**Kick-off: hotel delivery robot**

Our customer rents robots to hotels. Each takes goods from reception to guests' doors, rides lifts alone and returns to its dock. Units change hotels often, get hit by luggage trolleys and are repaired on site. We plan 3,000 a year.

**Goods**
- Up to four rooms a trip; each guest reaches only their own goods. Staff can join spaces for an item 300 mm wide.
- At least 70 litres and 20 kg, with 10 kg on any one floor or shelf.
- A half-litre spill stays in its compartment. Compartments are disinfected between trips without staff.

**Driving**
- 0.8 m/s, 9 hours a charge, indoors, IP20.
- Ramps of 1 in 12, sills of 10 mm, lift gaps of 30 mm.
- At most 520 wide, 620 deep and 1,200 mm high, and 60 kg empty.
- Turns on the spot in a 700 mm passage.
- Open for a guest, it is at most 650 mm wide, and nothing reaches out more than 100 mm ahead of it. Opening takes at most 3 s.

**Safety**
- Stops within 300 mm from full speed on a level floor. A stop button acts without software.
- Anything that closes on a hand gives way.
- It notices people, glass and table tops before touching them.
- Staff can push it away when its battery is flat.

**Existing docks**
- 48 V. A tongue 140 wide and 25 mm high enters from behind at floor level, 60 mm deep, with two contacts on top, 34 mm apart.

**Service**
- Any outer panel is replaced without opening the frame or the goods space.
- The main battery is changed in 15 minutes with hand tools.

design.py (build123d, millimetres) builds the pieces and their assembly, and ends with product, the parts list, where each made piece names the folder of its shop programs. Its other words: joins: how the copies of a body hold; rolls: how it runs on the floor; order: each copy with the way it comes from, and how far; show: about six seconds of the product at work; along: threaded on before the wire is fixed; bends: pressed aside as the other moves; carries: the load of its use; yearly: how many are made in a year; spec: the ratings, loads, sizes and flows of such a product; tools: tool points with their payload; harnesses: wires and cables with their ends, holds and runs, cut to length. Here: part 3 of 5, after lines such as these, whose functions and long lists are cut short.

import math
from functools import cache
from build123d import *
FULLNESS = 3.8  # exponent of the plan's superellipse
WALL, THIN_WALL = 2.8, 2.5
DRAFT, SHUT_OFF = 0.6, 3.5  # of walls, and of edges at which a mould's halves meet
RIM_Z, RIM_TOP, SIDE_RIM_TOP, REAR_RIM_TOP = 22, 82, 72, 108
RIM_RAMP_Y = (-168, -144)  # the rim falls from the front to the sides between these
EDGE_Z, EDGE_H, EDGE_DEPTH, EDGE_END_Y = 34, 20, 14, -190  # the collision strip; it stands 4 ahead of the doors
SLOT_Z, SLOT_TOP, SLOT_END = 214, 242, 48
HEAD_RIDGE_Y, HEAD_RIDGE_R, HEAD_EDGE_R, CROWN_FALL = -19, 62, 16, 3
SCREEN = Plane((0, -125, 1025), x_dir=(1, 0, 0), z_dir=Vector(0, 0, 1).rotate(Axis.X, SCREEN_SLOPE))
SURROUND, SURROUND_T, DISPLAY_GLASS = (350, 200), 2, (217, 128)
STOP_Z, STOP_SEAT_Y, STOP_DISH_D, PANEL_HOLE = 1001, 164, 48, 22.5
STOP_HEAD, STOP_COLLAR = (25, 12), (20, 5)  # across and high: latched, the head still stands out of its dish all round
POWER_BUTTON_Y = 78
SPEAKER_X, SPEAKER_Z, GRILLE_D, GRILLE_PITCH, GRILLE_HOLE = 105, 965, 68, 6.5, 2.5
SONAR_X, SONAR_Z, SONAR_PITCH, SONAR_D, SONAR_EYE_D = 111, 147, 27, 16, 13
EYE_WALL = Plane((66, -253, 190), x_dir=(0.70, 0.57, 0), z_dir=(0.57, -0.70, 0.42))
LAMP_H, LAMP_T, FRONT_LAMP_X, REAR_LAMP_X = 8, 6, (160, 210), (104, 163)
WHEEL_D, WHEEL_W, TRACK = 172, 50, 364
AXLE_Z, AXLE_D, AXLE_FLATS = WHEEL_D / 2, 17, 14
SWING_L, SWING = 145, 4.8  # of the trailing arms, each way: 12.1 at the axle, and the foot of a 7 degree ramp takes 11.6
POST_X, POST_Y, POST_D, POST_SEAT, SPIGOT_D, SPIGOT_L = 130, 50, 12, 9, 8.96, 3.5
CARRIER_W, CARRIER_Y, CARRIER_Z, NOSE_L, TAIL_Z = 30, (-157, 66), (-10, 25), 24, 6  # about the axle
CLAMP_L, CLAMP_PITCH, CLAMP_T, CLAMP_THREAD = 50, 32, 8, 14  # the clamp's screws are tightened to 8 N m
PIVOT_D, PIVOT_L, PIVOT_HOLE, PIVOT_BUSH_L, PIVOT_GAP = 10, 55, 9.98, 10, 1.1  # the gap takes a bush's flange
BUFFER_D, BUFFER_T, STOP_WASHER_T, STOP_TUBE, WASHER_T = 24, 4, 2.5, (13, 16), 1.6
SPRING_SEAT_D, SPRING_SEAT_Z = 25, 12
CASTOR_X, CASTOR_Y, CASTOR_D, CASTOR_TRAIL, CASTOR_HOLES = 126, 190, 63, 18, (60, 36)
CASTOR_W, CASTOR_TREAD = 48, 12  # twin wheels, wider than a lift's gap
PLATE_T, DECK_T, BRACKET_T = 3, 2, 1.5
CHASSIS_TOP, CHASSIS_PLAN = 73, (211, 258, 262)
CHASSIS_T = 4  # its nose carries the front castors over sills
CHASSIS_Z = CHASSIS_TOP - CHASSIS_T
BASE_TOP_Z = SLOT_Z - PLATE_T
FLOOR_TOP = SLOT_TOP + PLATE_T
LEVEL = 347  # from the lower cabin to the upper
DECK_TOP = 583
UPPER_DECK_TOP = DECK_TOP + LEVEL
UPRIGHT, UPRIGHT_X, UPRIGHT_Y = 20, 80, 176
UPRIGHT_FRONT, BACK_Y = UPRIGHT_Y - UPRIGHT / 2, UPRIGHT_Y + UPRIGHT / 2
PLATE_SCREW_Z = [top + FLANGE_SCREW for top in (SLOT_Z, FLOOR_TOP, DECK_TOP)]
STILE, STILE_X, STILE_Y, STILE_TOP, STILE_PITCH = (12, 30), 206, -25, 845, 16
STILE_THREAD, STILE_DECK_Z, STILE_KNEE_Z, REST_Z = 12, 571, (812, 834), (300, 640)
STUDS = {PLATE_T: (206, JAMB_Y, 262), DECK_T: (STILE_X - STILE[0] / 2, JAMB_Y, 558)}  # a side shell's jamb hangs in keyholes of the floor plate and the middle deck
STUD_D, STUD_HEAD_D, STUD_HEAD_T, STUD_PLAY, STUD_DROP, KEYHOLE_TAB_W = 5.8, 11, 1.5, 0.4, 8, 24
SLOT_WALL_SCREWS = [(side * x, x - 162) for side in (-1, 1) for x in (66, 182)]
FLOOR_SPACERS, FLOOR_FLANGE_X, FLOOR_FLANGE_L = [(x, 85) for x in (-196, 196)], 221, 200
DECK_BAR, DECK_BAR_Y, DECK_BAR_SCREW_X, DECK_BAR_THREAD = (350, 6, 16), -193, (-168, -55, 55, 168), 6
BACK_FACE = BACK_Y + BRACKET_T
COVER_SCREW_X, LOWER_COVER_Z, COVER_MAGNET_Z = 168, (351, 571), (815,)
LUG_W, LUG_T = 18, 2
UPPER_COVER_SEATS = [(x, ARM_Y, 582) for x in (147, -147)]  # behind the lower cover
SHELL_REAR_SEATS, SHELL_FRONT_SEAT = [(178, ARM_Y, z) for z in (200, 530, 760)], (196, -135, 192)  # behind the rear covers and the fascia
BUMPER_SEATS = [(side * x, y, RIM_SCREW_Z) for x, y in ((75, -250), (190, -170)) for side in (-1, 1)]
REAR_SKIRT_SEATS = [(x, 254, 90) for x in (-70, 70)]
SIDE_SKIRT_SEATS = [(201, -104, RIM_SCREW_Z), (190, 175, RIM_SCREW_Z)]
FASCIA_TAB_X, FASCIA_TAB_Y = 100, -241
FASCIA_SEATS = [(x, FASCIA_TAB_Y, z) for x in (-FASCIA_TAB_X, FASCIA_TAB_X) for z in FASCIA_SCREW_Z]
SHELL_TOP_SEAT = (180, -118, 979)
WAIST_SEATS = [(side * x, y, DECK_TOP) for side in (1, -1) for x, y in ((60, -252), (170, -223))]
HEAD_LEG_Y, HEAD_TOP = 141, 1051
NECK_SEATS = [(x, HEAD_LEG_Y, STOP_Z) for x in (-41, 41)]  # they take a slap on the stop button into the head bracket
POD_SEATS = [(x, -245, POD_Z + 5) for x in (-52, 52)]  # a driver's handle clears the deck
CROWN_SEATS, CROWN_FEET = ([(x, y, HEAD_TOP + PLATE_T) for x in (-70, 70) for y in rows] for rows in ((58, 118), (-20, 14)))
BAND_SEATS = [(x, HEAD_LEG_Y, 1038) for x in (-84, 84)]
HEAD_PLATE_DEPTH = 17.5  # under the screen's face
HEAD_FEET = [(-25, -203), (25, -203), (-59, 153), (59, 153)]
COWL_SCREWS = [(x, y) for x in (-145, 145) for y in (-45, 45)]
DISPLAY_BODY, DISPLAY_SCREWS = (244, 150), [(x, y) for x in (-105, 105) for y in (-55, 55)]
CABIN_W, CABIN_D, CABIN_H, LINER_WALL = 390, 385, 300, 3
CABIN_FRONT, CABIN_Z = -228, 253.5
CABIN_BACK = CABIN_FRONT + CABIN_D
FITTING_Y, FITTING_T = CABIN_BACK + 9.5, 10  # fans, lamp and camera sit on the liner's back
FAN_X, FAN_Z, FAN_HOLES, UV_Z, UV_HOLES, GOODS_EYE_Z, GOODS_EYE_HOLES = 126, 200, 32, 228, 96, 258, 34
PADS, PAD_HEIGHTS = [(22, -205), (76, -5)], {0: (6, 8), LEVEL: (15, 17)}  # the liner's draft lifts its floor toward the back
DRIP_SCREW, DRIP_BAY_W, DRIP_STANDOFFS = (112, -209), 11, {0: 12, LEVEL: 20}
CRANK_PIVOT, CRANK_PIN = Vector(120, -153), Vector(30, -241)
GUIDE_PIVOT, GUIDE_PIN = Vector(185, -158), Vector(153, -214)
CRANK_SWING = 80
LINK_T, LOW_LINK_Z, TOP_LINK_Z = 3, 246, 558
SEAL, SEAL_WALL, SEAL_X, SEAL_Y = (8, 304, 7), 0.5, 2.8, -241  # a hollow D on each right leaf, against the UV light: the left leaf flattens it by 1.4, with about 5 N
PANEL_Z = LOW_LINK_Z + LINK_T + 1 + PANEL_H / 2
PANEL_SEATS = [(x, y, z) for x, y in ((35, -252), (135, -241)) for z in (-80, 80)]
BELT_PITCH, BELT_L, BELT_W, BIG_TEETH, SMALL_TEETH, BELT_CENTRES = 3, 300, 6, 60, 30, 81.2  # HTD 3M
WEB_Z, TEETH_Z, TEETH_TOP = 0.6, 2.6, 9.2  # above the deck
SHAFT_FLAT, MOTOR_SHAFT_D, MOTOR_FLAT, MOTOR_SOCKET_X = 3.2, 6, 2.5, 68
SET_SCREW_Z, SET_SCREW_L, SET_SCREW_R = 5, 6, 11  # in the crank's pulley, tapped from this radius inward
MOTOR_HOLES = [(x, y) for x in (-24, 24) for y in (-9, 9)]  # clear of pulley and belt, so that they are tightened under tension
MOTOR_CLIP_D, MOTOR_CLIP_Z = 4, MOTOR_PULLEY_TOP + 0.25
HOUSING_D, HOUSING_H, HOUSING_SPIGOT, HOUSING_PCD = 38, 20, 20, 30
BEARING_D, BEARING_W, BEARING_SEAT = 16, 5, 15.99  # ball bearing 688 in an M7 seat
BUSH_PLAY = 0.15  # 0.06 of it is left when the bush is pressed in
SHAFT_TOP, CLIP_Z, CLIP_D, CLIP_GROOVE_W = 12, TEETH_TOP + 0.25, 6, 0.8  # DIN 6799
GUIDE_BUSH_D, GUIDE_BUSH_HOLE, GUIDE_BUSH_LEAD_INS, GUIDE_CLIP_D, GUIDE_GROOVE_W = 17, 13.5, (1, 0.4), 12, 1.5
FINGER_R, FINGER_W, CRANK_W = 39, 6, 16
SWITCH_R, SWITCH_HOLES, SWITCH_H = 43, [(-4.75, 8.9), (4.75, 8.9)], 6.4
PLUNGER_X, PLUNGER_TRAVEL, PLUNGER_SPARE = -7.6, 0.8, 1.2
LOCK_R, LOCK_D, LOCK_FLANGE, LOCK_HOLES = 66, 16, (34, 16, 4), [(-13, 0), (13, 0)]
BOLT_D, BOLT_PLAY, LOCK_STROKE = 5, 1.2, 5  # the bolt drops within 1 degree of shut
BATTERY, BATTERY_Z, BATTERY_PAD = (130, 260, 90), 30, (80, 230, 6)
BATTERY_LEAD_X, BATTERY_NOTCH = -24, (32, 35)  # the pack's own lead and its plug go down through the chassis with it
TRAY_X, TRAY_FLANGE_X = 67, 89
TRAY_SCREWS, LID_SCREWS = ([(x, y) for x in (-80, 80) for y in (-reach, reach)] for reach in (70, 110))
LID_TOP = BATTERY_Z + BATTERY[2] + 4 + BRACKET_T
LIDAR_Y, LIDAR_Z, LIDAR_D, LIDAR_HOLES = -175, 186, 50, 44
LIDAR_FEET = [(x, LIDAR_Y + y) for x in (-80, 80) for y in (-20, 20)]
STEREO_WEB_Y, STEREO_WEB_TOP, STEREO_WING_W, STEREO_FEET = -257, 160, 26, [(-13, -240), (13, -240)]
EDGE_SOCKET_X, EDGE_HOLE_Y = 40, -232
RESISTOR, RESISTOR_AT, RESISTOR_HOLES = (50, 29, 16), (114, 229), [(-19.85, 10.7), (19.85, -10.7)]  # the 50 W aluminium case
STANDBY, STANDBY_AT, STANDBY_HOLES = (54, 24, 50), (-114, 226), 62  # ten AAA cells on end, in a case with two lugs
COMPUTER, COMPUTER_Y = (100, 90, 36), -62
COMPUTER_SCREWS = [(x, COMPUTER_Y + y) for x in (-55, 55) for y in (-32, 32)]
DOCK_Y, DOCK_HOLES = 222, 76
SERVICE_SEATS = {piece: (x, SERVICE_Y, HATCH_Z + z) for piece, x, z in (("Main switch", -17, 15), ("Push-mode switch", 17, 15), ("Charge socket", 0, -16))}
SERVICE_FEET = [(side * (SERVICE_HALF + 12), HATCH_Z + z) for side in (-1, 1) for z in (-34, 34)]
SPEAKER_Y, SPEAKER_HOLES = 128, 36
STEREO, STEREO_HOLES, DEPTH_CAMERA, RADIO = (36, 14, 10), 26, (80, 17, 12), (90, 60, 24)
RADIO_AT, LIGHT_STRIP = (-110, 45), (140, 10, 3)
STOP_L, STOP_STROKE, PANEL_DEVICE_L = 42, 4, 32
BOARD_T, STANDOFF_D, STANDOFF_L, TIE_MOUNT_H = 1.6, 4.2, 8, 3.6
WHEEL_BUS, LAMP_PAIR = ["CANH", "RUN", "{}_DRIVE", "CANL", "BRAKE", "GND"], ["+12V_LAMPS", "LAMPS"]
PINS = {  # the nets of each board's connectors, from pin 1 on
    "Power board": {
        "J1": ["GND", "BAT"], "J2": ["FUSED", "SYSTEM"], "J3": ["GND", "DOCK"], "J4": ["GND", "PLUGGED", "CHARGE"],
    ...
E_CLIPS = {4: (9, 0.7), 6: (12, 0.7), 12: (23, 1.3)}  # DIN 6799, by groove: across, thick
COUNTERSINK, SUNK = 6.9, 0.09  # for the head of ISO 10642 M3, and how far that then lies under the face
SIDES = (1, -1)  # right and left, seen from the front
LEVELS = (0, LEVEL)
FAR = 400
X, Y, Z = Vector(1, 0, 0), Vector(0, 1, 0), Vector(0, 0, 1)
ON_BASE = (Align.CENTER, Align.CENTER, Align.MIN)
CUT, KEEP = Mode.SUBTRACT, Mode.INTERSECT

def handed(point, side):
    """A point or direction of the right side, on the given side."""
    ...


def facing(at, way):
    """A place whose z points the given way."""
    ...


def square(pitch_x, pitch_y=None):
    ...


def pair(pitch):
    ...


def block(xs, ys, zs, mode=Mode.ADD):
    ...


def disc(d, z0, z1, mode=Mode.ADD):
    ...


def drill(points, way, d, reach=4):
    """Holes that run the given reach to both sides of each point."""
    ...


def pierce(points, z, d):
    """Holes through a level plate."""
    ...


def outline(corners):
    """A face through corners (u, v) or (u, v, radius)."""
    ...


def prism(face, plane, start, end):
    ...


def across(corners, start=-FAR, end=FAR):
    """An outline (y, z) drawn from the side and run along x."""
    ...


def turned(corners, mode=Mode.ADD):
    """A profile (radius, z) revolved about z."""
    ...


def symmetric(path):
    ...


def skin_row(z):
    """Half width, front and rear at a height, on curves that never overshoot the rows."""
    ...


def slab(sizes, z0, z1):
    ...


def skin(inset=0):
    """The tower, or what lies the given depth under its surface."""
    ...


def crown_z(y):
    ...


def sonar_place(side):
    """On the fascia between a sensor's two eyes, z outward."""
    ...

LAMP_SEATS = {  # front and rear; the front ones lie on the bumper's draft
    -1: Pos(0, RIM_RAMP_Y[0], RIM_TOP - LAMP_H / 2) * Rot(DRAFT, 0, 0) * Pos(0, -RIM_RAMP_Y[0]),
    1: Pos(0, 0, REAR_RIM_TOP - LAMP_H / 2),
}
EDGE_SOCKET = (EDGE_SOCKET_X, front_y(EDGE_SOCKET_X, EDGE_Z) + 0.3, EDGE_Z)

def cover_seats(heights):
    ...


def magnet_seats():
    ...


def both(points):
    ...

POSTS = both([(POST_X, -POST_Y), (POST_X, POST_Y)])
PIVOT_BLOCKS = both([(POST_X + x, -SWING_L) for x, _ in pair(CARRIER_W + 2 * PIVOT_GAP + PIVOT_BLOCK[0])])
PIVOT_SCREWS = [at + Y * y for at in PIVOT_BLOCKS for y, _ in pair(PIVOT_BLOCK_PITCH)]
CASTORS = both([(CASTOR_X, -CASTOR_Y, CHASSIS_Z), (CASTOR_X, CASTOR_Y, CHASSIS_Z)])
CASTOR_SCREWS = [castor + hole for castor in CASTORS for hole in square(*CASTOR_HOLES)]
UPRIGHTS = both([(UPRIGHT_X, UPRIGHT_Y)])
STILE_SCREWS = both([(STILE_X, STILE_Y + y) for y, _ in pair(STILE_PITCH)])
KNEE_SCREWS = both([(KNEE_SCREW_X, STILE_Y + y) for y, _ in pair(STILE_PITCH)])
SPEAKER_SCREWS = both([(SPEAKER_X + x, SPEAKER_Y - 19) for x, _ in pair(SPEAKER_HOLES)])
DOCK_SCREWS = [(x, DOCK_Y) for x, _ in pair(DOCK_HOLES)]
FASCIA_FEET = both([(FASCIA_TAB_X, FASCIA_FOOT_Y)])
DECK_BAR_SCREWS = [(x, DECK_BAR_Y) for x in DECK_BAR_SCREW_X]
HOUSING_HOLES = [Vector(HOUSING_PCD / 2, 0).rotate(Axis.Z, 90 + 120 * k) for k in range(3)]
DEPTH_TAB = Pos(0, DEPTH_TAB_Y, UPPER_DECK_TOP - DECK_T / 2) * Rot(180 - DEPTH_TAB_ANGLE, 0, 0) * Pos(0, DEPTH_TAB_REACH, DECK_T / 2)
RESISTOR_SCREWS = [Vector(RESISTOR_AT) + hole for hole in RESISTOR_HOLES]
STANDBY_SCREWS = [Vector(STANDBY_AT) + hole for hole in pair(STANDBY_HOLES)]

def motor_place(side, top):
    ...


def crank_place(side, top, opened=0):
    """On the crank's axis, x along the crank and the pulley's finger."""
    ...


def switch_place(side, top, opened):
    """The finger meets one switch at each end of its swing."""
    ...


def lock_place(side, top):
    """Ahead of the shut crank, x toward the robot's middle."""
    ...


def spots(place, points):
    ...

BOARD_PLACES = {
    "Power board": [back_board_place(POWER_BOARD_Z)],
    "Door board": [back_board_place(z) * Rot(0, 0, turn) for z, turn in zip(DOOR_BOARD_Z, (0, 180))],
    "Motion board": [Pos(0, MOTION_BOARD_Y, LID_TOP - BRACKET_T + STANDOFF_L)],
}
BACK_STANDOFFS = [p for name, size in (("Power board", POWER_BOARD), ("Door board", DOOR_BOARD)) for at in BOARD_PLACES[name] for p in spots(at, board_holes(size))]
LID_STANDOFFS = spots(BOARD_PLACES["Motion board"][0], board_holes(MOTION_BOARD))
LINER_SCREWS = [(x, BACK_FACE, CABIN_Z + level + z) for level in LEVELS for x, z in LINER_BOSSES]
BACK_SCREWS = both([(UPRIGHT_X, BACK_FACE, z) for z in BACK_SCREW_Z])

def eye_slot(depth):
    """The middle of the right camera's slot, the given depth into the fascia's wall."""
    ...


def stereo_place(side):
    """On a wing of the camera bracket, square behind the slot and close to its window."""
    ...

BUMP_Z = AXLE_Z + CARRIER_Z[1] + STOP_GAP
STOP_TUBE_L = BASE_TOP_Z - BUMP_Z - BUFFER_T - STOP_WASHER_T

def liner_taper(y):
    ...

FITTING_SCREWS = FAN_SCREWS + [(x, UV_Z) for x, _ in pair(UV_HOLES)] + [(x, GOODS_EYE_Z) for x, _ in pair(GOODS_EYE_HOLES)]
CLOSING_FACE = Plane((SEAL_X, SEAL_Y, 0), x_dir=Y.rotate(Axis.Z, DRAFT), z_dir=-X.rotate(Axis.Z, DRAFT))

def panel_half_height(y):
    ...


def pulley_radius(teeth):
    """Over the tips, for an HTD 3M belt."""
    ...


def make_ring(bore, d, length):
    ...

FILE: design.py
def make_e_clip(groove):
    d, t = E_CLIPS[groove]
    with BuildPart() as clip:
        disc(d, 0, t)
        disc(groove, 0, t, CUT)
        block((0, d), (-0.43 * groove, 0.43 * groove), (0, t), CUT)
    return clip.part


def make_flanged_bush(d, length=4):
    with BuildPart() as bush:
        disc(d + 2.08, 1 - length, 0)
        disc(d + 6, 0, 1)
        with Locations((0, 0, 1)):
            CounterSinkHole((d + BUSH_PLAY) / 2, d / 2 + 0.6, counter_sink_angle=90)
    return bush.part


def make_door_seal():
    """As the shut doors flatten it."""
    width, length, _ = SEAL
    with BuildPart() as seal:
        for inset, mode in ((0, Mode.ADD), (SEAL_WALL, CUT)):
            section = symmetric([(width / 2 - inset, inset), (width / 2 - inset, 2 * SEAL_X + 0.15 - inset, 3 - inset)])
            add(prism(outline(section), Plane.XZ, -length / 2, length / 2), mode=mode)
    return seal.part


def make_shoulder_bush(sheet):
    """Its barrel stands on z = 0, a little longer than the sheet is thick."""
    grip = sheet + STUD_PLAY
    with BuildPart() as bush:
        disc(STUD_D, 0, grip)
        disc(STUD_HEAD_D, grip, grip + STUD_HEAD_T)
        disc(4.3, 0, grip + STUD_HEAD_T, CUT)
    return bush.part


def make_buffer_foot(height):
    with BuildPart() as foot:
        disc(20, -height, 0)
    return foot.part


def make_panel_nut():
    with BuildPart() as nut:
        with BuildSketch():
            RegularPolygon(12.5, 6, major_radius=False)
            Circle(11, mode=CUT)
        extrude(amount=-3)
    return nut.part


def make_tie_mount():
    """The cable lies along x over the bridge."""
    with BuildPart() as mount:
        Box(13, 13, 1, align=ON_BASE)
        Box(8, 5, TIE_MOUNT_H, align=ON_BASE)
        block((-2.2, 2.2), (-3, 3), (1, TIE_MOUNT_H - 1), CUT)
    return mount.part


# ================================================================ bought units
AXLE_END = POST_X - CARRIER_W / 2 - 2 - TRACK / 2
HUB_BEARING_Z = (-24, 12)


def lamp_lead(x, top, way):
    half, *reach = (size - LAMP_T for size in skin_row(top - LAMP_H / 2))
    return "lead", (x, way * reach[way > 0] * (1 - (x / half) ** FULLNESS) ** (1 / FULLNESS), 0), (-0.4, -way, 0), Z


LAMP_SOCKET = Plane(facing(lamp_lead(FRONT_LAMP_X[0] + 12, RIM_TOP, -1)[1], Y.rotate(Axis.Z, 40))).offset(6)
SOCKET_SIZES = {  # mouth and depth, to the plugs' standards
    "USB-A": (13, 5.6, 12), "RJ45": (12, 9, 13), "Micro-Fit 2x2": (7.2, 7.2, 6), "JST XH 2": (7.6, 6, 5), "JST GH 4": (6.5, 4.4, 3),
    **{f"JST PH {pins}": (2 * pins + 2, 4.8, 4.5) for pins in (2, 4, 6, 12)},
}
PORTS = {  # where cables meet a unit: plug, place, way out, row of pins
    "Hub stator": {"lead": ("lead", (0, 0, AXLE_END), -Z, X)},
    "Gearmotor": {"socket": ("JST PH 6", (MOTOR_SOCKET_X, 0, -0.2), Z, Y)},
    "Door switch": {"lead": ("lead", (0, 14.8, 0), Y, X)},
    "Lock solenoid": {"lead": ("lead", (LOCK_FLANGE[0] / 2, 0, 2.5), X, Y)},
    "Battery": {"lead": ("lead", (BATTERY_LEAD_X, BATTERY[1] / 2, 64), Y, X)},
    "Standby battery": {"lead": ("lead", (16, 0, STANDBY[2]), Z, X)},
    "Computer": {
        "supply": ("Micro-Fit 2x2", (32, COMPUTER[1] / 2, 16), Y, X),
        **{name: (by, (x, -COMPUTER[1] / 2, 16), -Y, X) for name, by, x in (("right", "USB-A", 30), ("lidar", "JST GH 4", 0), ("left", "USB-A", -30))},
        **{name: (by, (-COMPUTER[0] / 2, y, 18), -X, Y) for name, by, y in (("network", "RJ45", -30), ("depth", "USB-A", -10), ("lower", "USB-A", 10), ("upper", "USB-A", 30))},
    },
    "Lidar": {"socket": ("JST GH 4", (0, 28, 8), Y, X)},
    "Stereo camera": {"socket": ("JST GH 4", (0, -STEREO[1] / 2, STEREO[2] / 2), -Y, X)},
    "Depth camera": {"socket": ("JST GH 4", (0, 0, 0), -Z, X)},
    "Goods camera": {"socket": ("JST GH 4", (0, 0, FITTING_T), Z, X)},
    "Ultrasonic sensor": {"socket": ("JST PH 4", (0, 0, -20), -Z, X)},
    "Safety edge": {"socket": ("JST PH 2", EDGE_SOCKET, Y, X)},
    "Brake resistor": {"lead": ("lead", (-RESISTOR[0] / 2, 0, RESISTOR[2] / 2), -X, Y)},
    "Front lamp": {"socket": ("JST PH 2", LAMP_SOCKET.origin, LAMP_SOCKET.z_dir, LAMP_SOCKET.x_dir)},
    "Rear lamp": {"lead": lamp_lead(REAR_LAMP_X[0] + 8, REAR_RIM_TOP, 1)},
    "Dock contacts": {"lead": ("lead", (0, 0, 0), Z, X)},
    "Fan": {"lead": ("lead", (0, -20, FITTING_T / 2), -Y, X)},
    "UV lamp": {"socket": ("JST PH 2", (0, 0, FITTING_T), Z, X)},
    "Touchscreen": {name: (by, (x, 15, 0), -Z, X) for name, by, x in (("supply", "JST XH 2", 20), ("network", "RJ45", -14), ("head", "JST PH 12", -44))},
    "Speaker": {"lead": ("lead", (0, -13, 48), -Y, X)},
    "Lift radio": {"socket": ("JST PH 4", (RADIO[0] / 2, 0, RADIO[2] / 2), X, Y)},
    "Light strip": {"lead": ("lead", (-26, LIGHT_STRIP[1] / 2, 2), Y, X)},
    "Stop switch": {"lead": ("screw", (0, 0, -STOP_L), -Z, X)},
    "Power button": {"socket": ("JST PH 2", (0, 0, -PANEL_DEVICE_L), -Z, X)},
    **{piece: {"lead": ("solder", (0, 0, -PANEL_DEVICE_L), -Z, X)} for piece in SERVICE_SEATS},
}


def sockets(piece):
    for by, at, out, row in PORTS.get(piece, {}).values():
        if by in SOCKET_SIZES:
            width, height, depth = SOCKET_SIZES[by]
            with Locations(Plane(at, x_dir=row, z_dir=out).offset(-depth)):
                Box(width, height, depth, align=ON_BASE, mode=CUT)
                Box(width - 3, 1, depth - 1, align=ON_BASE)  # the row of contacts


def make_hub_stator():
    """Hollow axle, 27-slot core with its windings, the driver board and the brake's magnet; z points out of the robot."""
    with BuildPart() as stator:
        with BuildSketch():
            Circle(59.5)
            with PolarLocations(54, 27):
                Rectangle(14, 3, mode=CUT)
        extrude(amount=12, both=True)
        disc(112, -17, 17)
        disc(84, -17, -2, CUT)
        disc(84, 2, 17, CUT)
        disc(76, -9, -7.4)
        disc(76, 2, 9)
        disc(22, HUB_BEARING_Z[0] + 10, HUB_BEARING_Z[1])
        disc(AXLE_D, AXLE_END, HUB_BEARING_Z[1] + 9)
        for side in SIDES:
            block((-AXLE_D, AXLE_D), (side * AXLE_FLATS / 2, side * AXLE_D), (AXLE_END, AXLE_END + CARRIER_W + 2), CUT)
        disc(8, AXLE_END + 3, -10, CUT)
    return stator.part


def make_hub_drum():
    """The rotor: a ribbed drum lined with 30 magnets, and the brake's friction disc."""
    with BuildPart() as drum:
        turned([(0, 22), (17.5, 22), (17.5, 9.3), (38, 9.3), (38, 12), (22, 12), (22, 22), (63, 22), (63, -22), (70, -22), (70, 25), (0, 25)])
        with PolarLocations(62, 30):
            Box(3.6, 11.6, 26)
        with Locations((0, 0, 20.5)), PolarLocations(42.5, 6):
            Box(43, 3, 3)
    return drum.part


def make_hub_cover():
    with BuildPart() as cover:
        turned([(9, -26), (24, -26), (26, -25), (70, -25), (70, -22), (22, -22), (22, -14), (17.5, -14), (17.5, -24), (9, -24)])
        with Locations((0, 0, -26)), PolarLocations(66.5, 6):
            Cylinder(2.75, 2)
    return cover.part


def make_tyre():
    with BuildPart() as tyre:
        turned([(70, -WHEEL_W / 2), (WHEEL_D / 2, -WHEEL_W / 2, 10), (WHEEL_D / 2, WHEEL_W / 2, 10), (70, WHEEL_W / 2)])
        for z in (-9, 0, 9):
            turned([(WHEEL_D / 2 + r, z + h) for r, h in ((-2, -1), (1, -1), (1, 1), (-2, 1))], CUT)
    return tyre.part


CASTOR_AXLE = Vector(0, CASTOR_TRAIL, CASTOR_D / 2 - CHASSIS_Z)


def make_castor_plate():
    with BuildPart() as plate:
        with BuildSketch():
            RectangleRounded(*(pitch + 12 for pitch in CASTOR_HOLES), 5)
            with Locations(square(*CASTOR_HOLES)):
                Circle(2.75, mode=CUT)
        extrude(amount=-2.5)
        disc(32, -4.5, -2.5)
        disc(10, -16.1, -4.5)
        disc(14, -18, -16.1)
    return plate.part


def make_castor_fork():
    """The body between the two wheels."""
    _, y, z = CASTOR_AXLE
    half = CASTOR_W / 2 - CASTOR_TREAD - 0.2
    with BuildPart() as fork:
        disc(32, -6, -4.5)
        add(across([(-10, -6), (10, -6), (y + 12, z - 8, 6), (-2, z - 8, 6), (-10, -20)], -half, half))
        disc(10.1, -16, 0, CUT)
        disc(14.2, -18.2, -16, CUT)
        drill([CASTOR_AXLE], X, 8.1, half)
    return fork.part


def make_castor_wheel():
    """Two wheels on one axle."""
    outer, inner = CASTOR_W / 2, CASTOR_W / 2 - CASTOR_TREAD
    half = [(inner, 4), (inner, CASTOR_D / 2, 2), (outer, CASTOR_D / 2, 4), (outer, 0)]
    with BuildPart() as wheel:
        turned([(radius, z, *rounded) for z, radius, *rounded in symmetric(half)])
    return wheel.part


def make_gearmotor():
    """Worm gearbox with its flange and slip clutch, motor and encoder cap, hanging under the deck."""
    with BuildPart() as motor:
        with BuildSketch(Plane.XY.offset(-DECK_T)):
            with Locations((8, 0)):
                RectangleRounded(46, 32, 3)
        extrude(amount=-22)
        with BuildSketch(Plane.XY.offset(-DECK_T)):
            RectangleRounded(58, 28, 4)
        extrude(amount=-6)
        with Locations(facing((31, 0, -DECK_T - 12.4), X)):
            Cylinder(12.2, 43, align=ON_BASE)
        block((MOTOR_SOCKET_X - 3, MOTOR_SOCKET_X + 3), (-8, 8), (-8, -0.2))
        drill([(0, 0, 0)], Z, MOTOR_SHAFT_D + 0.1, 18)
        drill(MOTOR_HOLES, Z, 3, 8)
        sockets("Gearmotor")
    return motor.part


def make_gearmotor_shaft():
    with BuildPart() as shaft:
        disc(MOTOR_SHAFT_D, -18, MOTOR_CLIP_Z + 2)
        add(Pos(0, 0, MOTOR_CLIP_Z) * make_ring(MOTOR_CLIP_D, MOTOR_SHAFT_D + 2, CLIP_GROOVE_W), mode=CUT)
        block((MOTOR_FLAT, 5), (-5, 5), (TEETH_Z, 20), CUT)
    return shaft.part


def make_belt():
    """Round the crank's pulley at the origin and the motor's along y."""
    big, small = pulley_radius(BIG_TEETH), pulley_radius(SMALL_TEETH)
    flank, far = X.rotate(Axis.Z, math.degrees(math.asin((big - small) / BELT_CENTRES))), Y * BELT_CENTRES
    with BuildPart() as belt:
        with BuildSketch():
            for back, mode in ((1.3, Mode.ADD), (0, CUT)):
                a, b = flank * (big + back), far + flank * (small + back)
                with BuildLine():
                    Line(a, b)
                    ThreePointArc(b, far + Y * (small + back), handed(b, -1))
                    Line(handed(b, -1), handed(a, -1))
                    ThreePointArc(handed(a, -1), -Y * (big + back), a)
                make_face(mode=mode)
        extrude(amount=BELT_W)
    return belt.part


def make_door_switch():
    """y = 0 is the middle of the finger, where that stops."""
    with BuildPart() as switch:
        block((-10, 10), (4.6, 14.8), (-SWITCH_H / 2, SWITCH_H / 2))
        drill([(PLUNGER_X, 4.6, 0)], Y, 2.1, 5)
        pierce(SWITCH_HOLES, 0, 2.4)
    return switch.part


BOLT_TIP, BOLT_COLLAR = TOP_LINK_Z - DECK_TOP, (-10, -8)


def make_lock_solenoid():
    """Hangs through the deck by its flange; its contact closes when the bolt is right down."""
    with BuildPart() as solenoid:
        cased(LOCK_FLANGE, 3, LOCK_HOLES, 3.4)
        disc(LOCK_D, BOLT_TIP + LOCK_STROKE, 0)
        disc(BOLT_D + 0.1, BOLT_TIP, BOLT_COLLAR[0], CUT)
        disc(BOLT_D + 2.2, BOLT_COLLAR[0], BOLT_COLLAR[1] + LOCK_STROKE, CUT)
    return solenoid.part


def make_lock_bolt():
    """The solenoid's plunger: its spring pushes it down into the crank's way, current lifts it."""
    with BuildPart() as bolt:
        disc(BOLT_D, BOLT_TIP, BOLT_COLLAR[0])
        disc(BOLT_D + 2, *BOLT_COLLAR)
    return bolt.part


def cased(size, radius, holes=(), d=3, depth=5):
    """A plain case on z = 0, with blind holes in its underside."""
    with BuildSketch() as case:
        RectangleRounded(size[0], size[1], radius)
    extrude(case.sketch, size[2])
    if holes:
        drill(holes, Z, d, depth)


def make_battery():
    with BuildPart() as battery:
        Box(*BATTERY, align=ON_BASE)
        fillet(battery.edges(), 4)
    return battery.part


def make_standby_battery():
    with BuildPart() as battery:
        cased(STANDBY, 5)
        cased((STANDBY_HOLES + 8, 10, 2), 3)
        pierce(pair(STANDBY_HOLES), 0, 3.4)
    return battery.part

def make_computer():
    with BuildPart() as computer:
        cased(COMPUTER, 3)
        cased((COMPUTER[0] + 20, COMPUTER[1] - 10, 2), 3)
        with Locations((0, 0, COMPUTER[2])), GridLocations(8, 0, 11, 1):
            Box(5, COMPUTER[1], 10, mode=CUT)
        pierce([(x, y - COMPUTER_Y) for x, y in COMPUTER_SCREWS], 0, 3.4)
        sockets("Computer")
    return computer.part


def make_lidar():
    with BuildPart() as lidar:
        cased((56, 56, 20), 6, square(LIDAR_HOLES))
        disc(LIDAR_D, 20, SLOT_TOP - 3 - LIDAR_Z)
        fillet(lidar.edges().sort_by(Axis.Z)[-1], 3)
        sockets("Lidar")
    return lidar.part


def make_camera(piece, size, pitch):
    with BuildPart() as camera:
        cased(size, 4, pair(pitch), depth=6)
        drill([(x, 0, size[2]) for x in (-pitch / 3, 0, pitch / 3)], Z, 6, 1)
        sockets(piece)
    return camera.part


def make_sonar():
    """Two eyes on one case."""
    with BuildPart() as sonar:
        block((-24, 24), (-10, 10), (-20, -8))
        with Locations([(x, 0, -4.5) for x, _ in pair(SONAR_PITCH)]):
            Cylinder(SONAR_EYE_D / 2, 9)
        drill(pair(SONAR_PITCH), Z, SONAR_EYE_D - 2, 0.5)
        sockets("Ultrasonic sensor")
    return sonar.part


def make_safety_edge():
    """Lies with its whole back on the bumper."""
    with BuildPart() as edge:
        add(slab([size + EDGE_DEPTH for size in skin_row(EDGE_Z)], EDGE_Z - EDGE_H / 2, EDGE_Z + EDGE_H / 2))
        fillet(edge.edges().filter_by(GeomType.BSPLINE), 7)
        block((-FAR, FAR), (EDGE_END_Y, FAR), (0, RIM_TOP), CUT)
        add(skin(), mode=CUT)
        sockets("Safety edge")
    return edge.part


def make_brake_resistor():
    length, width, height = RESISTOR
    with BuildPart() as resistor:
        cased((length, width, 2), 2)
        Box(length, width / 2, height, align=ON_BASE)
        pierce(RESISTOR_HOLES, 0, 3.4)
    return resistor.part


def make_corner_lamp(span, top, way):
    """A length of jacketed light strip, curved to the rim."""
    sizes = skin_row(top - LAMP_H / 2)
    with BuildPart() as lamp:
        block(span, (-way * RIM_RAMP_Y[0], way * FAR), (-LAMP_H / 2, LAMP_H / 2))
        add(slab(sizes, -LAMP_H, LAMP_H), mode=KEEP)
        add(slab([size - LAMP_T for size in sizes], -LAMP_H, LAMP_H), mode=CUT)
    return lamp.part


def make_front_lamp():
    """It comes off with the bumper, so its loom plugs into it."""
    with BuildPart() as lamp:
        add(make_corner_lamp(FRONT_LAMP_X, RIM_TOP, -1))
        with Locations(LAMP_SOCKET.offset(-8)):
            Box(8, 6.6, 8, align=ON_BASE)
        sockets("Front lamp")
    return lamp.part


def make_dock_contacts():
    with BuildPart() as contacts:
        block((-45, 45), (-18, 18), (-4, 0))
        block((-32, 32), (-18, 18), (-42, -4))
        with Locations([(x, 0, -44) for x, _ in pair(34)]):
            Box(24, 30, 4)
        drill(pair(DOCK_HOLES), Z, 4.5)
    return contacts.part


def make_fan():
    with BuildPart() as fan:
        cased((40, 40, FITTING_T), 4)
        disc(37, 0, FITTING_T, CUT)
        disc(18, 0, FITTING_T)
        with Locations((0, 0, FITTING_T / 2)), PolarLocations(13.6, 7):
            Box(11, 7, 0.8, rotation=(50, 0, 0))
        drill(square(FAN_HOLES), Z, 3.4, FITTING_T)
    return fan.part


def make_uv_lamp():
    with BuildPart() as lamp:
        cased((UV_HOLES + 10, 16, FITTING_T), 3)
        with BuildSketch():
            SlotOverall(UV_HOLES - 15, 10)
        extrude(amount=CABIN_BACK - FITTING_Y)
        drill(pair(UV_HOLES), Z, 3.4, FITTING_T)
        sockets("UV lamp")
    return lamp.part


def make_goods_camera():
    """Its lens looks 30 degrees down into the cabin."""
    with BuildPart() as camera:
        cased((GOODS_EYE_HOLES + 10, 22, FITTING_T), 3)
        with Locations(Pos(0, -2, 4) * Rot(210, 0, 0)):
            Cylinder(6, 14, align=ON_BASE)
        drill(pair(GOODS_EYE_HOLES), Z, 3.4, FITTING_T)
        sockets("Goods camera")
    return camera.part


def make_touchscreen():
    with BuildPart() as screen:
        cased((*DISPLAY_BODY, HEAD_PLATE_DEPTH - SURROUND_T - 0.2), 4, DISPLAY_SCREWS, depth=6)
        with Locations((0, 0, HEAD_PLATE_DEPTH - 3)):
            Box(*DISPLAY_GLASS, 3, align=ON_BASE)
        sockets("Touchscreen")
    return screen.part


def make_speaker():
    with BuildPart() as speaker:
        cased((52, 26, 58), 3)
        block((-24, 24), (-25, -10), (0, 2))
        with Locations(facing((0, 13, SPEAKER_Z - UPPER_DECK_TOP), -Y)):
            Cone(20, 8, 5, align=ON_BASE, mode=CUT)
        pierce([(x, -19) for x, _ in pair(SPEAKER_HOLES)], 0, 3.4)
    return speaker.part


def make_case(piece, size, radius):
    with BuildPart() as case:
        cased(size, radius)
        sockets(piece)
    return case.part


def make_panel_device(head_d, head_h, length):
    """A switch or socket for a 22 mm panel hole; the panel's face is z = 0."""
    with BuildPart() as device:
        turned([(0, -length), (10, -length), (10, -14), (11, -14), (11, 0), (head_d / 2, 0), (head_d / 2, head_h, head_h * 0.6), (0, head_h)])
    return device.part


def make_power_button():
    with BuildPart() as button:
        add(make_panel_device(42, 2.5, PANEL_DEVICE_L))
        sockets("Power button")
    return button.part


def make_stop_switch():
    with BuildPart() as switch:
        add(make_panel_device(38, 2, STOP_L))
        disc(STOP_COLLAR[0], 0, STOP_COLLAR[1])
        disc(12.1, -12, STOP_COLLAR[1], CUT)
        disc(15, -12, -12 + STOP_STROKE + 2, CUT)
    return switch.part


def make_stop_button():
    with BuildPart() as button:
        foot, rim, (d, height) = STOP_STROKE - 12, STOP_STROKE + STOP_COLLAR[1], STOP_HEAD
        turned([(0, foot), (7, foot), (7, foot + 2), (6, foot + 2), (6, rim), (d / 2, rim), (d / 2, rim + height, 2.5), (0, rim + height)])
    return button.part


# ================================================================ where the copies stand
PLACES, SETS = {}, {}
HAND = {1: "right", -1: "left"}
STOREY = {0: "lower", LEVEL: "upper"}
DOORS = [(f"{STOREY[level]} {HAND[side]}", side, level) for level in LEVELS for side in SIDES]


def fit(piece, role, places):
    """Notes copies of a piece, and the role by which the product's lists name them."""
    for place in places if isinstance(places, list) else [places]:
        PLACES.setdefault(piece, []).append(place)
        SETS.setdefault((piece, role), []).append((f"{piece}-{len(PLACES[piece])}", place))


def fasten(piece, role, points, way, lift=0):
    """Fasteners whose heads look the given way, lifted off the points by what they clamp."""
    fit(piece, role, [facing(Vector(p) + Vector(way) * lift, way) for p in points])


def bolt(d, length, role, points, way, clamped, sheet):
    """Screws through a piece of the clamped thickness, into nuts clinched behind the sheet on whose face the points lie."""
    fasten(f"Screw M{d}x{length}", role, points, way, clamped)
    fasten(f"Clinch nut M{d}", role, points, -way, sheet)


def at_height(points, z):
    return [Vector(x, y, z) for x, y, *_ in points]


def outward(place):
    return place.z_axis.direction


def place_wheel(side):
    role, carrier = HAND[side], Vector(side * POST_X, 0, AXLE_Z)
    hub = facing((side * TRACK / 2, 0, AXLE_Z), X * side)
    pivot, (front_post, rear_post) = carrier - Y * SWING_L, [p for p in POSTS if p.X * side > 0]
    for piece in ("Hub stator", "Hub drum", "Hub cover", "Tyre"):
        fit(piece, role, hub)
    fit("Hub bearing", role, [hub * Pos(0, 0, z) for z in HUB_BEARING_Z])
    fit("Wheel carrier", role, Pos(carrier))
    fit("Axle clamp", role, Pos(carrier - Z * (AXLE_FLATS / 2 + CLAMP_T)))
    fasten("Screw M6x20", role, [carrier + Y * y for y, _ in pair(CLAMP_PITCH)], -Z, AXLE_FLATS / 2 + CLAMP_T)
    fasten("Pivot pin", role, [pivot], -X * side, -PIVOT_L / 2)
    fasten("Pivot block", role, [p for p in PIVOT_BLOCKS if p.X * side > 0], Z, CHASSIS_TOP)
    for way in (X * side, -X * side):
        fasten("Pivot bush", role, [pivot], way, -CARRIER_W / 2 - PIVOT_GAP)
    fasten("Guide post", role, [front_post, rear_post], Z, CHASSIS_TOP)
    fasten("Wheel spring", role, [rear_post], Z, AXLE_Z + SPRING_SEAT_Z)
    fasten("Rubber washer", f"{role} droop", [front_post], Z, CHASSIS_TOP)
    fasten("Rubber washer", f"{role} bump", [front_post], Z, BUMP_Z)
    fasten("Washer M12", role, [front_post], Z, BUMP_Z + BUFFER_T)
    fasten("Stop tube", role, [front_post], Z, BASE_TOP_Z - STOP_TUBE_L)


def place_base():
    fit("Battery", "base", Pos(0, 0, BATTERY_Z))
    fit("Computer", "base", Pos(0, COMPUTER_Y, LID_TOP))
    fit("Lidar", "base", Pos(0, LIDAR_Y, LIDAR_Z))
    fit("Dock contacts", "base", Pos(0, DOCK_Y, CHASSIS_Z))
    fit("Safety edge", "base", Location())
    for castor in CASTORS:
        fit("Castor plate", "base", Pos(castor))
        fit("Castor fork", "base", Pos(castor))
        fit("Castor wheel", "base", facing(castor + CASTOR_AXLE, X))
    bolt(5, 10, "castors", CASTOR_SCREWS, -Z, 2.5, CHASSIS_T)
    fit("Brake resistor", "base", Pos(*RESISTOR_AT, CHASSIS_TOP))
    fasten("Screw M3x6", "resistor", RESISTOR_SCREWS, Z, CHASSIS_TOP + 2)
    fit("Standby battery", "base", Pos(*STANDBY_AT, CHASSIS_TOP))
    fasten("Screw M3x6", "standby", STANDBY_SCREWS, Z, CHASSIS_TOP + 2)
    fasten("Washer M6", "post feet", at_height(POSTS, CHASSIS_Z), -Z)
    fasten("Screw M6x16", "post feet", at_height(POSTS, CHASSIS_Z), -Z, WASHER_T)
    fasten("Screw M6x16", "post heads", POSTS, Z, SLOT_Z)
    fasten("Screw M5x12", "pivots", at_height(PIVOT_SCREWS, CHASSIS_Z), -Z)
    fasten("Screw M6x16", "upright feet", at_height(UPRIGHTS, CHASSIS_Z), -Z)
    bolt(5, 10, "battery", at_height(TRAY_SCREWS, CHASSIS_TOP), -Z, CHASSIS_T + DECK_T, BRACKET_T)
    bolt(5, 8, "lid", at_height(LID_SCREWS, CHASSIS_TOP), -Z, CHASSIS_T, BRACKET_T)
    bolt(4, 10, "dock", at_height(DOCK_SCREWS, CHASSIS_Z), -Z, 4, CHASSIS_T)
    bolt(4, 8, "lidar", at_height(LIDAR_FEET, CHASSIS_TOP), Z, DECK_T, CHASSIS_T)
    bolt(4, 8, "stereo", at_height(STEREO_FEET, CHASSIS_TOP), Z, BRACKET_T, CHASSIS_T)
    fasten("Screw M3x6", "lidar", spots(Pos(0, LIDAR_Y, LIDAR_Z), square(LIDAR_HOLES)), -Z, DECK_T)
    bolt(3, 5, "computer", at_height(COMPUTER_SCREWS, LID_TOP), Z, 2, BRACKET_T)
    fasten("Standoff M3x8", "lid", LID_STANDOFFS, Z, -STANDOFF_L)
    fasten("Screw M3x6", "motion board", LID_STANDOFFS, Z, BOARD_T)
    fasten("Spacer", "floor", FLOOR_SPACERS, Z, SLOT_Z)
    bolt(5, 40, "floor", at_height(SLOT_WALL_SCREWS + FLOOR_SPACERS, SLOT_Z), Z, FLOOR_TOP - SLOT_Z, PLATE_T)
    for side in SIDES:
        eye, flip = stereo_place(side), Rot(0, 90 - 90 * side, 0)
        fit("Stereo camera", HAND[side], eye)
        fasten("Screw M3x6", "stereo", spots(eye, pair(STEREO_HOLES)), -outward(eye), BRACKET_T)
        fit("Ultrasonic sensor", HAND[side], sonar_place(side))
        fit("Sensor sleeve", HAND[side], [sonar_place(side) * Pos(x, 0, -5) for x, _ in pair(SONAR_PITCH)])
        fasten("Sensor window", "fascia", [handed(eye_slot(WALL), side)], handed(-EYE_WALL.z_dir, side))
        fit("Front lamp", "rim", LAMP_SEATS[-1] * flip)
        fit("Rear lamp", "rim", LAMP_SEATS[1] * flip)


def place_frame():
    for role, z, t in zip(("base top", "floor", "middle deck"), PLATE_SCREW_Z, (PLATE_T, PLATE_T, DECK_T)):
        fasten("Screw M5x12", role, both([(UPRIGHT_X, UPRIGHT_FRONT, z)]), -Y, t)
    fasten("Screw M5x12", "side uprights", at_height(STILE_SCREWS, SLOT_TOP), -Z)
    fasten("Screw M6x16", "upper deck", UPRIGHTS, Z, UPPER_DECK_TOP)
    for side in SIDES:
        way, stile = X * side, Vector(side * STILE_X, STILE_Y)
        deck_screws = [stile + (-side * STILE[0] / 2, y, STILE_DECK_Z) for y, _ in pair(STILE_PITCH)]
        fit("Rear upright", "frame", Pos(side * UPRIGHT_X, UPRIGHT_Y))
        fit("Side upright", "frame", Pos(stile))
        fit("Knee bracket", HAND[side], Pos(0, STILE_Y) * Rot(0, 0, 90 - 90 * side))
        bolt(5, 16, "middle deck", deck_screws, way, STILE[0], DECK_T)
        bolt(4, 8, f"{HAND[side]} knee", [p + Z * (UPPER_DECK_TOP - DECK_T) for p in KNEE_SCREWS if p.X * side > 0], Z, DECK_T, DECK_T)
        fasten("Screw M5x12", "knees", [stile + Z * z for z in STILE_KNEE_Z], way, STILE[0] / 2 + DECK_T)
    fasten("Rod bush", "floor", both([GUIDE_PIVOT]), Z, FLOOR_TOP)
    for level, role in STOREY.items():
        fasten("Deck bush", role, both([GUIDE_PIVOT]), Z, DECK_TOP + level)
        fit("Bush clip", role, [Pos(handed(GUIDE_PIVOT, side) + Z * (DECK_TOP + level - DECK_T - GUIDE_GROOVE_W)) * Rot(0, 0, 90 - 90 * side) for side in SIDES])
        fit("Deck bar", role, Pos(0, DECK_BAR_Y, DECK_TOP + level - DECK_T))
        fasten("Screw M3x6", f"{role} bar", DECK_BAR_SCREWS, Z, DECK_TOP + level)
    fasten("Screw M5x12", "back", BACK_SCREWS, Y)
    fasten("Tapping screw 4.2x13", "liners", LINER_SCREWS, Y)
    fasten("Standoff M3x8", "back", BACK_STANDOFFS, Y, -STANDOFF_L)
    fasten("Screw M3x6", "back boards", BACK_STANDOFFS, Y, BOARD_T)
    bolt(3, 6, "service", [(x, BACK_FACE, z) for x, z in SERVICE_FEET], Y, BRACKET_T, BRACKET_T)
    for piece, seat in SERVICE_SEATS.items():
        fasten(piece, "service", [seat], Y)
        fasten("Panel nut", "service", [seat], Y, -BRACKET_T)
    for piece, places in BOARD_PLACES.items():
        fit(piece, "frame", places)


def place_cabin(level):
    role, floor = STOREY[level], CABIN_Z + level
    fit("Cabin liner", role, Pos(0, 0, floor))
    fit("Partition", role, Pos(0, 0, floor))
    tray = Pos(0, CABIN_FRONT, floor) * Rot(DRAFT, 0, 0) * Pos(0, -CABIN_FRONT)
    fit("Drip tray", role, tray)
    fit("Tray seal", role, tray)
    fasten(f"Standoff M3x{DRIP_STANDOFFS[level]}", role, both([DRIP_SCREW]), Z, DECK_TOP - DECK_T if level else SLOT_TOP)
    fasten("Screw M3x8", f"{role} tray", both([DRIP_SCREW]), Z, floor + liner_taper(DRIP_SCREW[1]) + LINER_WALL)
    for pad, height in zip(PADS, PAD_HEIGHTS[level]):
        fasten(f"Buffer 20x{height}", role, both([(*pad, DECK_TOP if level else FLOOR_TOP)]), -Z)
    fasten("Fan", role, both([(FAN_X, FITTING_Y, floor + FAN_Z)]), Y)
    fasten("UV lamp", role, [(0, FITTING_Y, floor + UV_Z)], Y)
    fasten("Goods camera", role, [(0, FITTING_Y, floor + GOODS_EYE_Z)], Y)
    fasten("Tapping screw 2.9x16", role, [(x, FITTING_Y, floor + z) for x, z in FITTING_SCREWS], Y, FITTING_T)


def place_door(role, side, level):
    top, flip = DECK_TOP + level, Rot(0, 90 - 90 * side, 0)
    crank, motor, lock = crank_place(side, top), motor_place(side, top), lock_place(side, top)
    pivot, rod, crank_pin, guide_pin = (handed(p, side) + Z * level for p in (CRANK_PIVOT, GUIDE_PIVOT, CRANK_PIN, GUIDE_PIN))
    panel = Pos(0, 0, PANEL_Z + level) * flip
    fit("Inner door panel", role, panel)
    if side > 0:
        fit("Door seal", role, panel * CLOSING_FACE.location)
    fasten("Tapping screw 4.2x13", role, spots(panel, PANEL_SEATS), Y, THIN_WALL)
    for pin, way in ((guide_pin, -Z), (guide_pin, Z), (crank_pin, Z)):
        fasten("Pin bush", role, [pin + Z * PANEL_Z], way, panel_half_height(pin.Y + 3))
    fasten("Link pin", f"{role} guide", [guide_pin], Z, LOW_LINK_Z)
    fasten("Link pin", f"{role} guide", [guide_pin], -Z, -TOP_LINK_Z - LINK_T)
    fasten("Link pin", f"{role} crank", [crank_pin], -Z, -TOP_LINK_Z - LINK_T)
    fit("Guide rod", role, Pos(rod + Z * SLOT_TOP))
    for link, z in (("Foot link", LOW_LINK_Z), ("Guide link", TOP_LINK_Z)):
        fit(link, role, Pos(rod + Z * (z + LINK_T / 2)) * flip * Pos(0, 0, -LINK_T / 2))
    fit("Crank", role, crank * Pos(0, 0, TOP_LINK_Z - DECK_TOP))
    fit("Crank shaft", role, crank)
    fit("Crank pulley", role, crank)
    fit("Set screw", role, crank * facing((-SHAFT_FLAT - SET_SCREW_L, 0, SET_SCREW_Z), -X))
    fit("E-clip", role, crank * Pos(0, 0, CLIP_Z))
    fit("Bearing housing", role, Pos(pivot + Z * DECK_TOP))
    fasten("Countersunk screw M3x6", role, [pivot + hole for hole in HOUSING_HOLES], Z, DECK_TOP - SUNK)
    for ring in ("Bearing inner ring", "Bearing outer ring"):
        fasten(ring, role, [pivot + Z * (DECK_TOP - depth) for depth in (BEARING_W, HOUSING_H)], Z)
    for piece in ("Gearmotor", "Gearmotor shaft", "Motor pulley"):
        fit(piece, role, motor)
    fit("Motor clip", role, motor * Pos(0, 0, MOTOR_CLIP_Z))
    fasten("Screw M3x6", f"{role} motor", spots(motor, MOTOR_HOLES), Z)
    fit("Belt", role, Pos(pivot + Z * (DECK_TOP + TEETH_Z + 0.3)))
    for opened in (0, CRANK_SWING):
        switch = switch_place(side, top, opened)
        fit("Door switch", role, switch)
        fit("Switch plunger", role, switch * facing((PLUNGER_X, FINGER_W / 2 - PLUNGER_TRAVEL * bool(opened), 0), Y))
        fasten("Screw M2x10", role, spots(switch, SWITCH_HOLES), Z, SWITCH_H / 2)
    fit("Lock solenoid", role, lock)
    fit("Lock bolt", role, lock)
    fasten("Screw M3x8", f"{role} lock", spots(lock, LOCK_HOLES), Z, LOCK_FLANGE[2])


def place_shells():
    tapping = "Tapping screw 4.2x13"
    bolt(4, 10, "bumper", BUMPER_SEATS, -Y, THIN_WALL, CHASSIS_T)
    bolt(4, 10, "rear skirt", REAR_SKIRT_SEATS, Y, THIN_WALL, CHASSIS_T)
    bolt(4, 8, "waist", WAIST_SEATS, Z, THIN_WALL, DECK_T)
    bolt(4, 8, "lower cover", cover_seats(LOWER_COVER_Z), Y, THIN_WALL, BRACKET_T)
    bolt(5, 10, "fascia", at_height(FASCIA_FEET, CHASSIS_TOP), -Z, CHASSIS_T, PLATE_T)
    fit("Fascia bracket", "fascia", [Pos(side * FASCIA_TAB_X, 0) for side in SIDES])
    fasten("Magnet", "upper cover", cover_seats(COVER_MAGNET_Z), Y)
    bolt(4, 8, "upper cover", UPPER_COVER_SEATS, Y, THIN_WALL, BRACKET_T)
    bolt(4, 8, "shell rears", both(SHELL_REAR_SEATS), Y, LUG_T, BRACKET_T)
    bolt(4, 8, "shell fronts", both([SHELL_FRONT_SEAT]), -Y, LUG_T, PLATE_T)
    bolt(4, 8, "crown", at_height(CROWN_FEET, HEAD_TOP), Z, PLATE_T, BRACKET_T)
    fasten("Magnet", "hatch", magnet_seats(), Y)
    fasten(tapping, "fascia", FASCIA_SEATS, Y, PLATE_T)
    fasten(tapping, "neck", NECK_SEATS, -Y, BRACKET_T)
    fasten(tapping, "pod", POD_SEATS, Y, DECK_T)
    fasten(tapping, "band", BAND_SEATS, -Y, BRACKET_T)
    fasten(tapping, "crown", CROWN_SEATS, -Z, PLATE_T)
    for side in SIDES:
        bolt(4, 10, "side skirts", [handed(p, side) for p in SIDE_SKIRT_SEATS], X * side, THIN_WALL, CHASSIS_T)
        fasten(tapping, "side shells", [handed(SHELL_TOP_SEAT, side)], -X * side, DECK_T)
        for t, stud in STUDS.items():
            fasten(f"Shoulder bush {t}", f"{HAND[side]} studs", [handed(stud, side)], -X * side)
            fasten(tapping, f"{HAND[side]} studs", [handed(stud, side)], -X * side, t + STUD_PLAY + STUD_HEAD_T)
    bolt(4, 8, "head", at_height(HEAD_FEET, UPPER_DECK_TOP), Z, BRACKET_T, DECK_T)
    bolt(3, 6, "speakers", at_height(SPEAKER_SCREWS, UPPER_DECK_TOP), Z, 2, DECK_T)
    fasten("Speaker", "head", both([(SPEAKER_X, SPEAKER_Y)]), Z, UPPER_DECK_TOP)
    fasten("Screw M3x6", "depth camera", spots(DEPTH_TAB, pair(LIDAR_HOLES)), -outward(DEPTH_TAB), DECK_T)
    fasten("Screw M3x6", "screen", spots(SCREEN.location, DISPLAY_SCREWS), -SCREEN.z_dir, HEAD_PLATE_DEPTH + BRACKET_T)
    fasten("Standoff M3x14", "head", spots(SCREEN.location, COWL_SCREWS), SCREEN.z_dir, -HEAD_PLATE_DEPTH - BRACKET_T)
    fasten("Countersunk screw M3x8", "cowl", spots(SCREEN.location, COWL_SCREWS), SCREEN.z_dir, -SURROUND_T - SUNK)
    fasten("Panel nut", "stop", [(0, STOP_SEAT_Y, STOP_Z)], Y, -THIN_WALL)
    button = Pos(0, POWER_BUTTON_Y, crown_z(POWER_BUTTON_Y)) * Rot(-CROWN_FALL, 0, 0)
    fit("Touchscreen", "head", SCREEN.offset(-HEAD_PLATE_DEPTH).location)
    fit("Depth camera", "head", DEPTH_TAB)
    fit("Lift radio", "head", Pos(*RADIO_AT, UPPER_DECK_TOP))
    fit("Light strip", "head", facing((0, *BAND_SEATS[0][1:]), Y))
    for piece in ("Stop switch", "Stop button"):
        fit(piece, "head", facing((0, STOP_SEAT_Y, STOP_Z), Y))
    fit("Power button", "crown", button)
    fit("Panel nut", "crown", button * Pos(0, 0, -WALL))


for hand in SIDES:
    place_wheel(hand)
place_base()
place_frame()
for storey in LEVELS:
    place_cabin(storey)
for door in DOORS:
    place_door(*door)
place_shells()


def copies(role, *pieces):
    return [name for piece in pieces for name, _ in SETS[piece, role]]


def buffers(level):
    return copies(STOREY[level], *(f"Buffer 20x{height}" for height in PAD_HEIGHTS[level]))


def seals(role):
    return [name for name, _ in SETS.get(("Door seal", role), [])]


def copy(role, piece):
    return copies(role, piece)[0]


# ================================================================ wiring
# BAT     48 V 12 Ah pack, 15 A 58 V fuse, main switch; charged through a 5 A fuse from the dock contacts or the socket, each behind its own diode
#         the motion board reads the dock's voltage, the charging current and the socket's pilot contact, and won't drive while a plug is in
# DRIVE   48 V, 12 A peak, behind the stop relay, with a 7.5 A fuse a wheel: the hub motors' own drivers and encoders, on CAN (wheel leads)
#         PRECHARGE fills it through 22 ohm, and ENABLE closes the relay once it is within 5 V of the pack
#         above 57 V a chopper burns what the wheels feed back, 69 W at most, in the brake resistor (resistor lead)
# STOP    the stop button's first contact feeds the relay's coil and allows the precharge; its second, RUN, enables the wheels' drivers and feeds the brakes
#         either stops the wheels at once, without software; the motion board reads both and DRIVE, and won't start if they disagree
# BRAKE   12 V, 0.83 A, with a freewheel diode: LIFT switches it from RUN once the drivers hold, and drops it whenever the robot stands
#         the push-mode switch behind the hatch opens the stop circuit and feeds it from the standby battery, for 45 minutes, whatever else is dead
# +24V    2 A fuse, converted from DRIVE: door motors (DRV8871), locks, fans and UV lamps (MOSFETs) on the door boards (trunk, door and cabin looms)
# +12V    5 A, in fused branches: computer 3 A (computer lead), touchscreen 2 A and stop circuit 2 A (trunk), lamps 0.5 A a pair (front looms, lamp leads)
# +5V     1 A fuse: motion board, ultrasonic sensors and safety edge (front looms); each door board makes its own, and 3.3 V for encoders and switches
# The computer feeds the lidar and the cameras; the touchscreen feeds speakers, light strip, power button and lift radio (head loom).
CHASSIS, LID, BACK, HEAD = "Chassis plate-1", "Battery lid-1", "Back frame-1", "Head bracket-1"
DECKS = {0: "Middle deck-1", LEVEL: "Upper deck-1"}
POWER, MOTION = "Power board-1", "Motion board-1"
DOOR_BOARDS = {0: "Door board-1", LEVEL: "Door board-2"}
SIGNAL_COLOURS = {"CANH": "yellow", "CANL": "green", "HALL": "white", "PING": "white", "ECHO": "grey", "SENSE": "violet"}
SIGNAL_COLOURS |= dict.fromkeys(("ENABLE", "LIFT", "PRECHARGE", "SERIAL"), "white")
BRAKE_COLOURS = {"RUN": "orange", "BRAKE": "brown"}
TRUNK_X, LOOM_X, HEAD_TRUNK_X, DECK_TIE_Y = 92, 25, 8, 120
TRUNK_TIES = range(310, 811, 125)
CLIMB = [stop for k in range(len(TRUNK_TIES)) for stop in (TRUNK_TIES.step + 2, f"tie {k + 1}")][1:]
FINE, LIGHT, HEAVY = "AWG26", "AWG22", "AWG18 silicone"


def tie(host, at, up, along, bundle):
    """Sticks a mount on the host and ties a bundle of the given diameter to it."""
    fit("Tie mount", host, Location(Plane(at, x_dir=along, z_dir=up)))
    return {"tie": copies(host, "Tie mount")[-1], "at": list(Vector(at) + up * (TIE_MOUNT_H + bundle / 2)), "along": list(along)}


def floor_tie(x, y, bundle):
    return tie(CHASSIS, (x, y, CHASSIS_TOP), Z, Y, bundle)


def lid_tie(side, y, z, bundle):
    return tie(LID, (side * (TRAY_X + 1 + BRACKET_T / 2), y, z), X * side, Y, bundle)


def back_tie(x, z, bundle):
    return tie(BACK, (x, BACK_FACE, z), Y, Z, bundle)


def deck_tie(x, y, bundle):
    return tie(DECKS[LEVEL], (x, y, UPPER_DECK_TOP), Z, Y, bundle)


def port(role, piece, name="lead", k=0):
    """A harness's end on a bought unit."""
    on, place = SETS[piece, role][k]
    by, at, out, row = PORTS[piece][name]
    mouth = Plane(place * Plane(at, x_dir=row, z_dir=out).location)
    return {"on": on, "by": by, "at": list(mouth.origin), "out": list(mouth.z_dir), "row": list(mouth.x_dir)}


def header(board, reference):
    return {"board": board, "ref": reference}


def run(*via, side=1, **more):
    """Ends, holds, free lengths, and the points of the right side along which the fitter leads it."""
    return {"via": [list(handed(stop, side)) if isinstance(stop, tuple) else stop for stop in via], **more}


def strands(source, nets, *loads):
    """Wires from the pins of one plug, in turn, to its loads: (end, number of pins, size, amps)."""
    pins, wires = ((k, net) for k, net in enumerate(nets, 1) if net), []
    for end, count, size, amps in loads:
        for pin, (k, net) in zip(range(1, count + 1), pins):
            signal = next((colour for word, colour in SIGNAL_COLOURS.items() if word in net), None)
            colour = "black" if net == "GND" else "red" if net[0] == "+" or amps > 1 else "blue"
            wires.append([net, f"{source}.{k}", f"{end}.{pin}", *([f"{FINE} {signal}", 0.02] if signal else [f"{size} {colour}", amps])])
    return wires


def loom(name, after, board, reference, ends, holds, runs, *loads, **plug):
    """A harness that starts at one connector of a board. What is laid before the back frame is plugged later."""
    if after in ("@lidar", "@middle deck", "@upper deck") and board != MOTION:
        plug["after"] = board
    elif after == "@battery":
        plug["after"] = "@rear skirt"  # last of all, just before the cover in front of it
    wires = strands("board", PINS[board.split("-")[0]][reference], *loads)
    return {"name": name, "after": after, "ends": {"board": header(board, reference) | plug, **ends}, "holds": holds, "runs": runs, "wires": wires}


def usb(start, end, amps):
    return {"kind": "USB cable", "d": 3, "from": start, "to": end, "amps": amps}

def wheel_lead(side, reference):
    holds = {"lid": lid_tie(side, 88, 94, 5.8), "floor": floor_tie(side * 52, 178, 5.8)}
    way = run("motor", 115, (92, 5, 88), (80, 36, 92), "lid", 100, (72, 136, 88), "floor", 145, (52, 236, 92), (52, 248, 126), "board", side=side, cover="sleeve")
    harness = loom(f"Wheel lead {HAND[side]}", "@lidar", POWER, reference, {"motor": port(HAND[side], "Hub stator")}, holds, [way], ("motor", len(WHEEL_BUS), HEAVY, 6), keyed=f"label {reference}")
    for wire in harness["wires"]:
        if wire[0] in BRAKE_COLOURS:
            wire[3:] = f"{FINE} {BRAKE_COLOURS[wire[0]]}", 0.42
    return harness


def front_loom(side, reference):
    ends = {"sonar": port(HAND[side], "Ultrasonic sensor", "socket"), "lamp": port("rim", "Front lamp", "socket", k=SIDES.index(side))}
    holds = {"rear": lid_tie(side, 0, 114, 4), "front": lid_tie(side, -100, 114, 4), "floor": floor_tie(side * 100, -186, 4)}
    runs = [
        run("board", 135, (56, 84, 162), (72, 40, 128), "rear", 103, "front", 104, (86, -140, 96), "floor", side=side, cover="braid"),
        run("floor", 132, (98, -212, 92), (90, -205, 132), "sonar", side=side),
        run("floor", 150, (114, -210, 96), (132, -180, 104), (144, -190, 86), "lamp", side=side),
    ]
    loads = [("sonar", 4, FINE, 0.02), ("lamp", 2, FINE, 0.05)]
    if side > 0:
        ends["edge"] = port("base", "Safety edge", "socket")
        holds["hole"] = tie(CHASSIS, (EDGE_SOCKET_X + 22, EDGE_HOLE_Y + 2, CHASSIS_TOP), Z, X, 2)
        runs.append(run("floor", 70, (88, -218, 86), "hole", 100, (EDGE_SOCKET_X, EDGE_HOLE_Y, CHASSIS_Z), (EDGE_SOCKET_X, -240, 40), "edge"))
        loads.append(("edge", 2, FINE, 0.01))
    return loom(f"Front loom {HAND[side]}", "@lidar", MOTION, reference, ends, holds, runs, *loads)


def rear_lamp_lead(side, reference):
    way = run("lamp", 115, (100, 236, 112), (74, 228, 152), "board", side=side, cover="twisted")
    return loom(f"Rear lamp lead {HAND[side]}", "@rear skirt", POWER, reference, {"lamp": port("rim", "Rear lamp", k=SIDES.index(side))}, {}, [way], ("lamp", 2, FINE, 0.03))


def stereo_cable(side):
    ends = {"computer": port("base", "Computer", HAND[side]), "camera": port(HAND[side], "Stereo camera", "socket")}
    way = run("computer", 165, (36, -196, 132), (62, -240, 140), "camera", side=side)
    return {"name": f"Stereo cable {HAND[side]}", "after": "@lidar", "ends": ends, "runs": [way], "cables": [usb("computer", "camera", 0.2)]}


def lidar_lead():
    ends = {"computer": port("base", "Computer", "lidar"), "lidar": port("base", "Lidar", "socket")}
    wires = strands("computer", ["+5V", "GND", "SERIAL_OUT", "SERIAL_IN"], ("lidar", 4, FINE, 0.4))
    return {"name": "Lidar lead", "after": "@lidar", "ends": ends, "runs": [run("computer", 70, (0, -127, 170), "lidar")], "wires": wires}
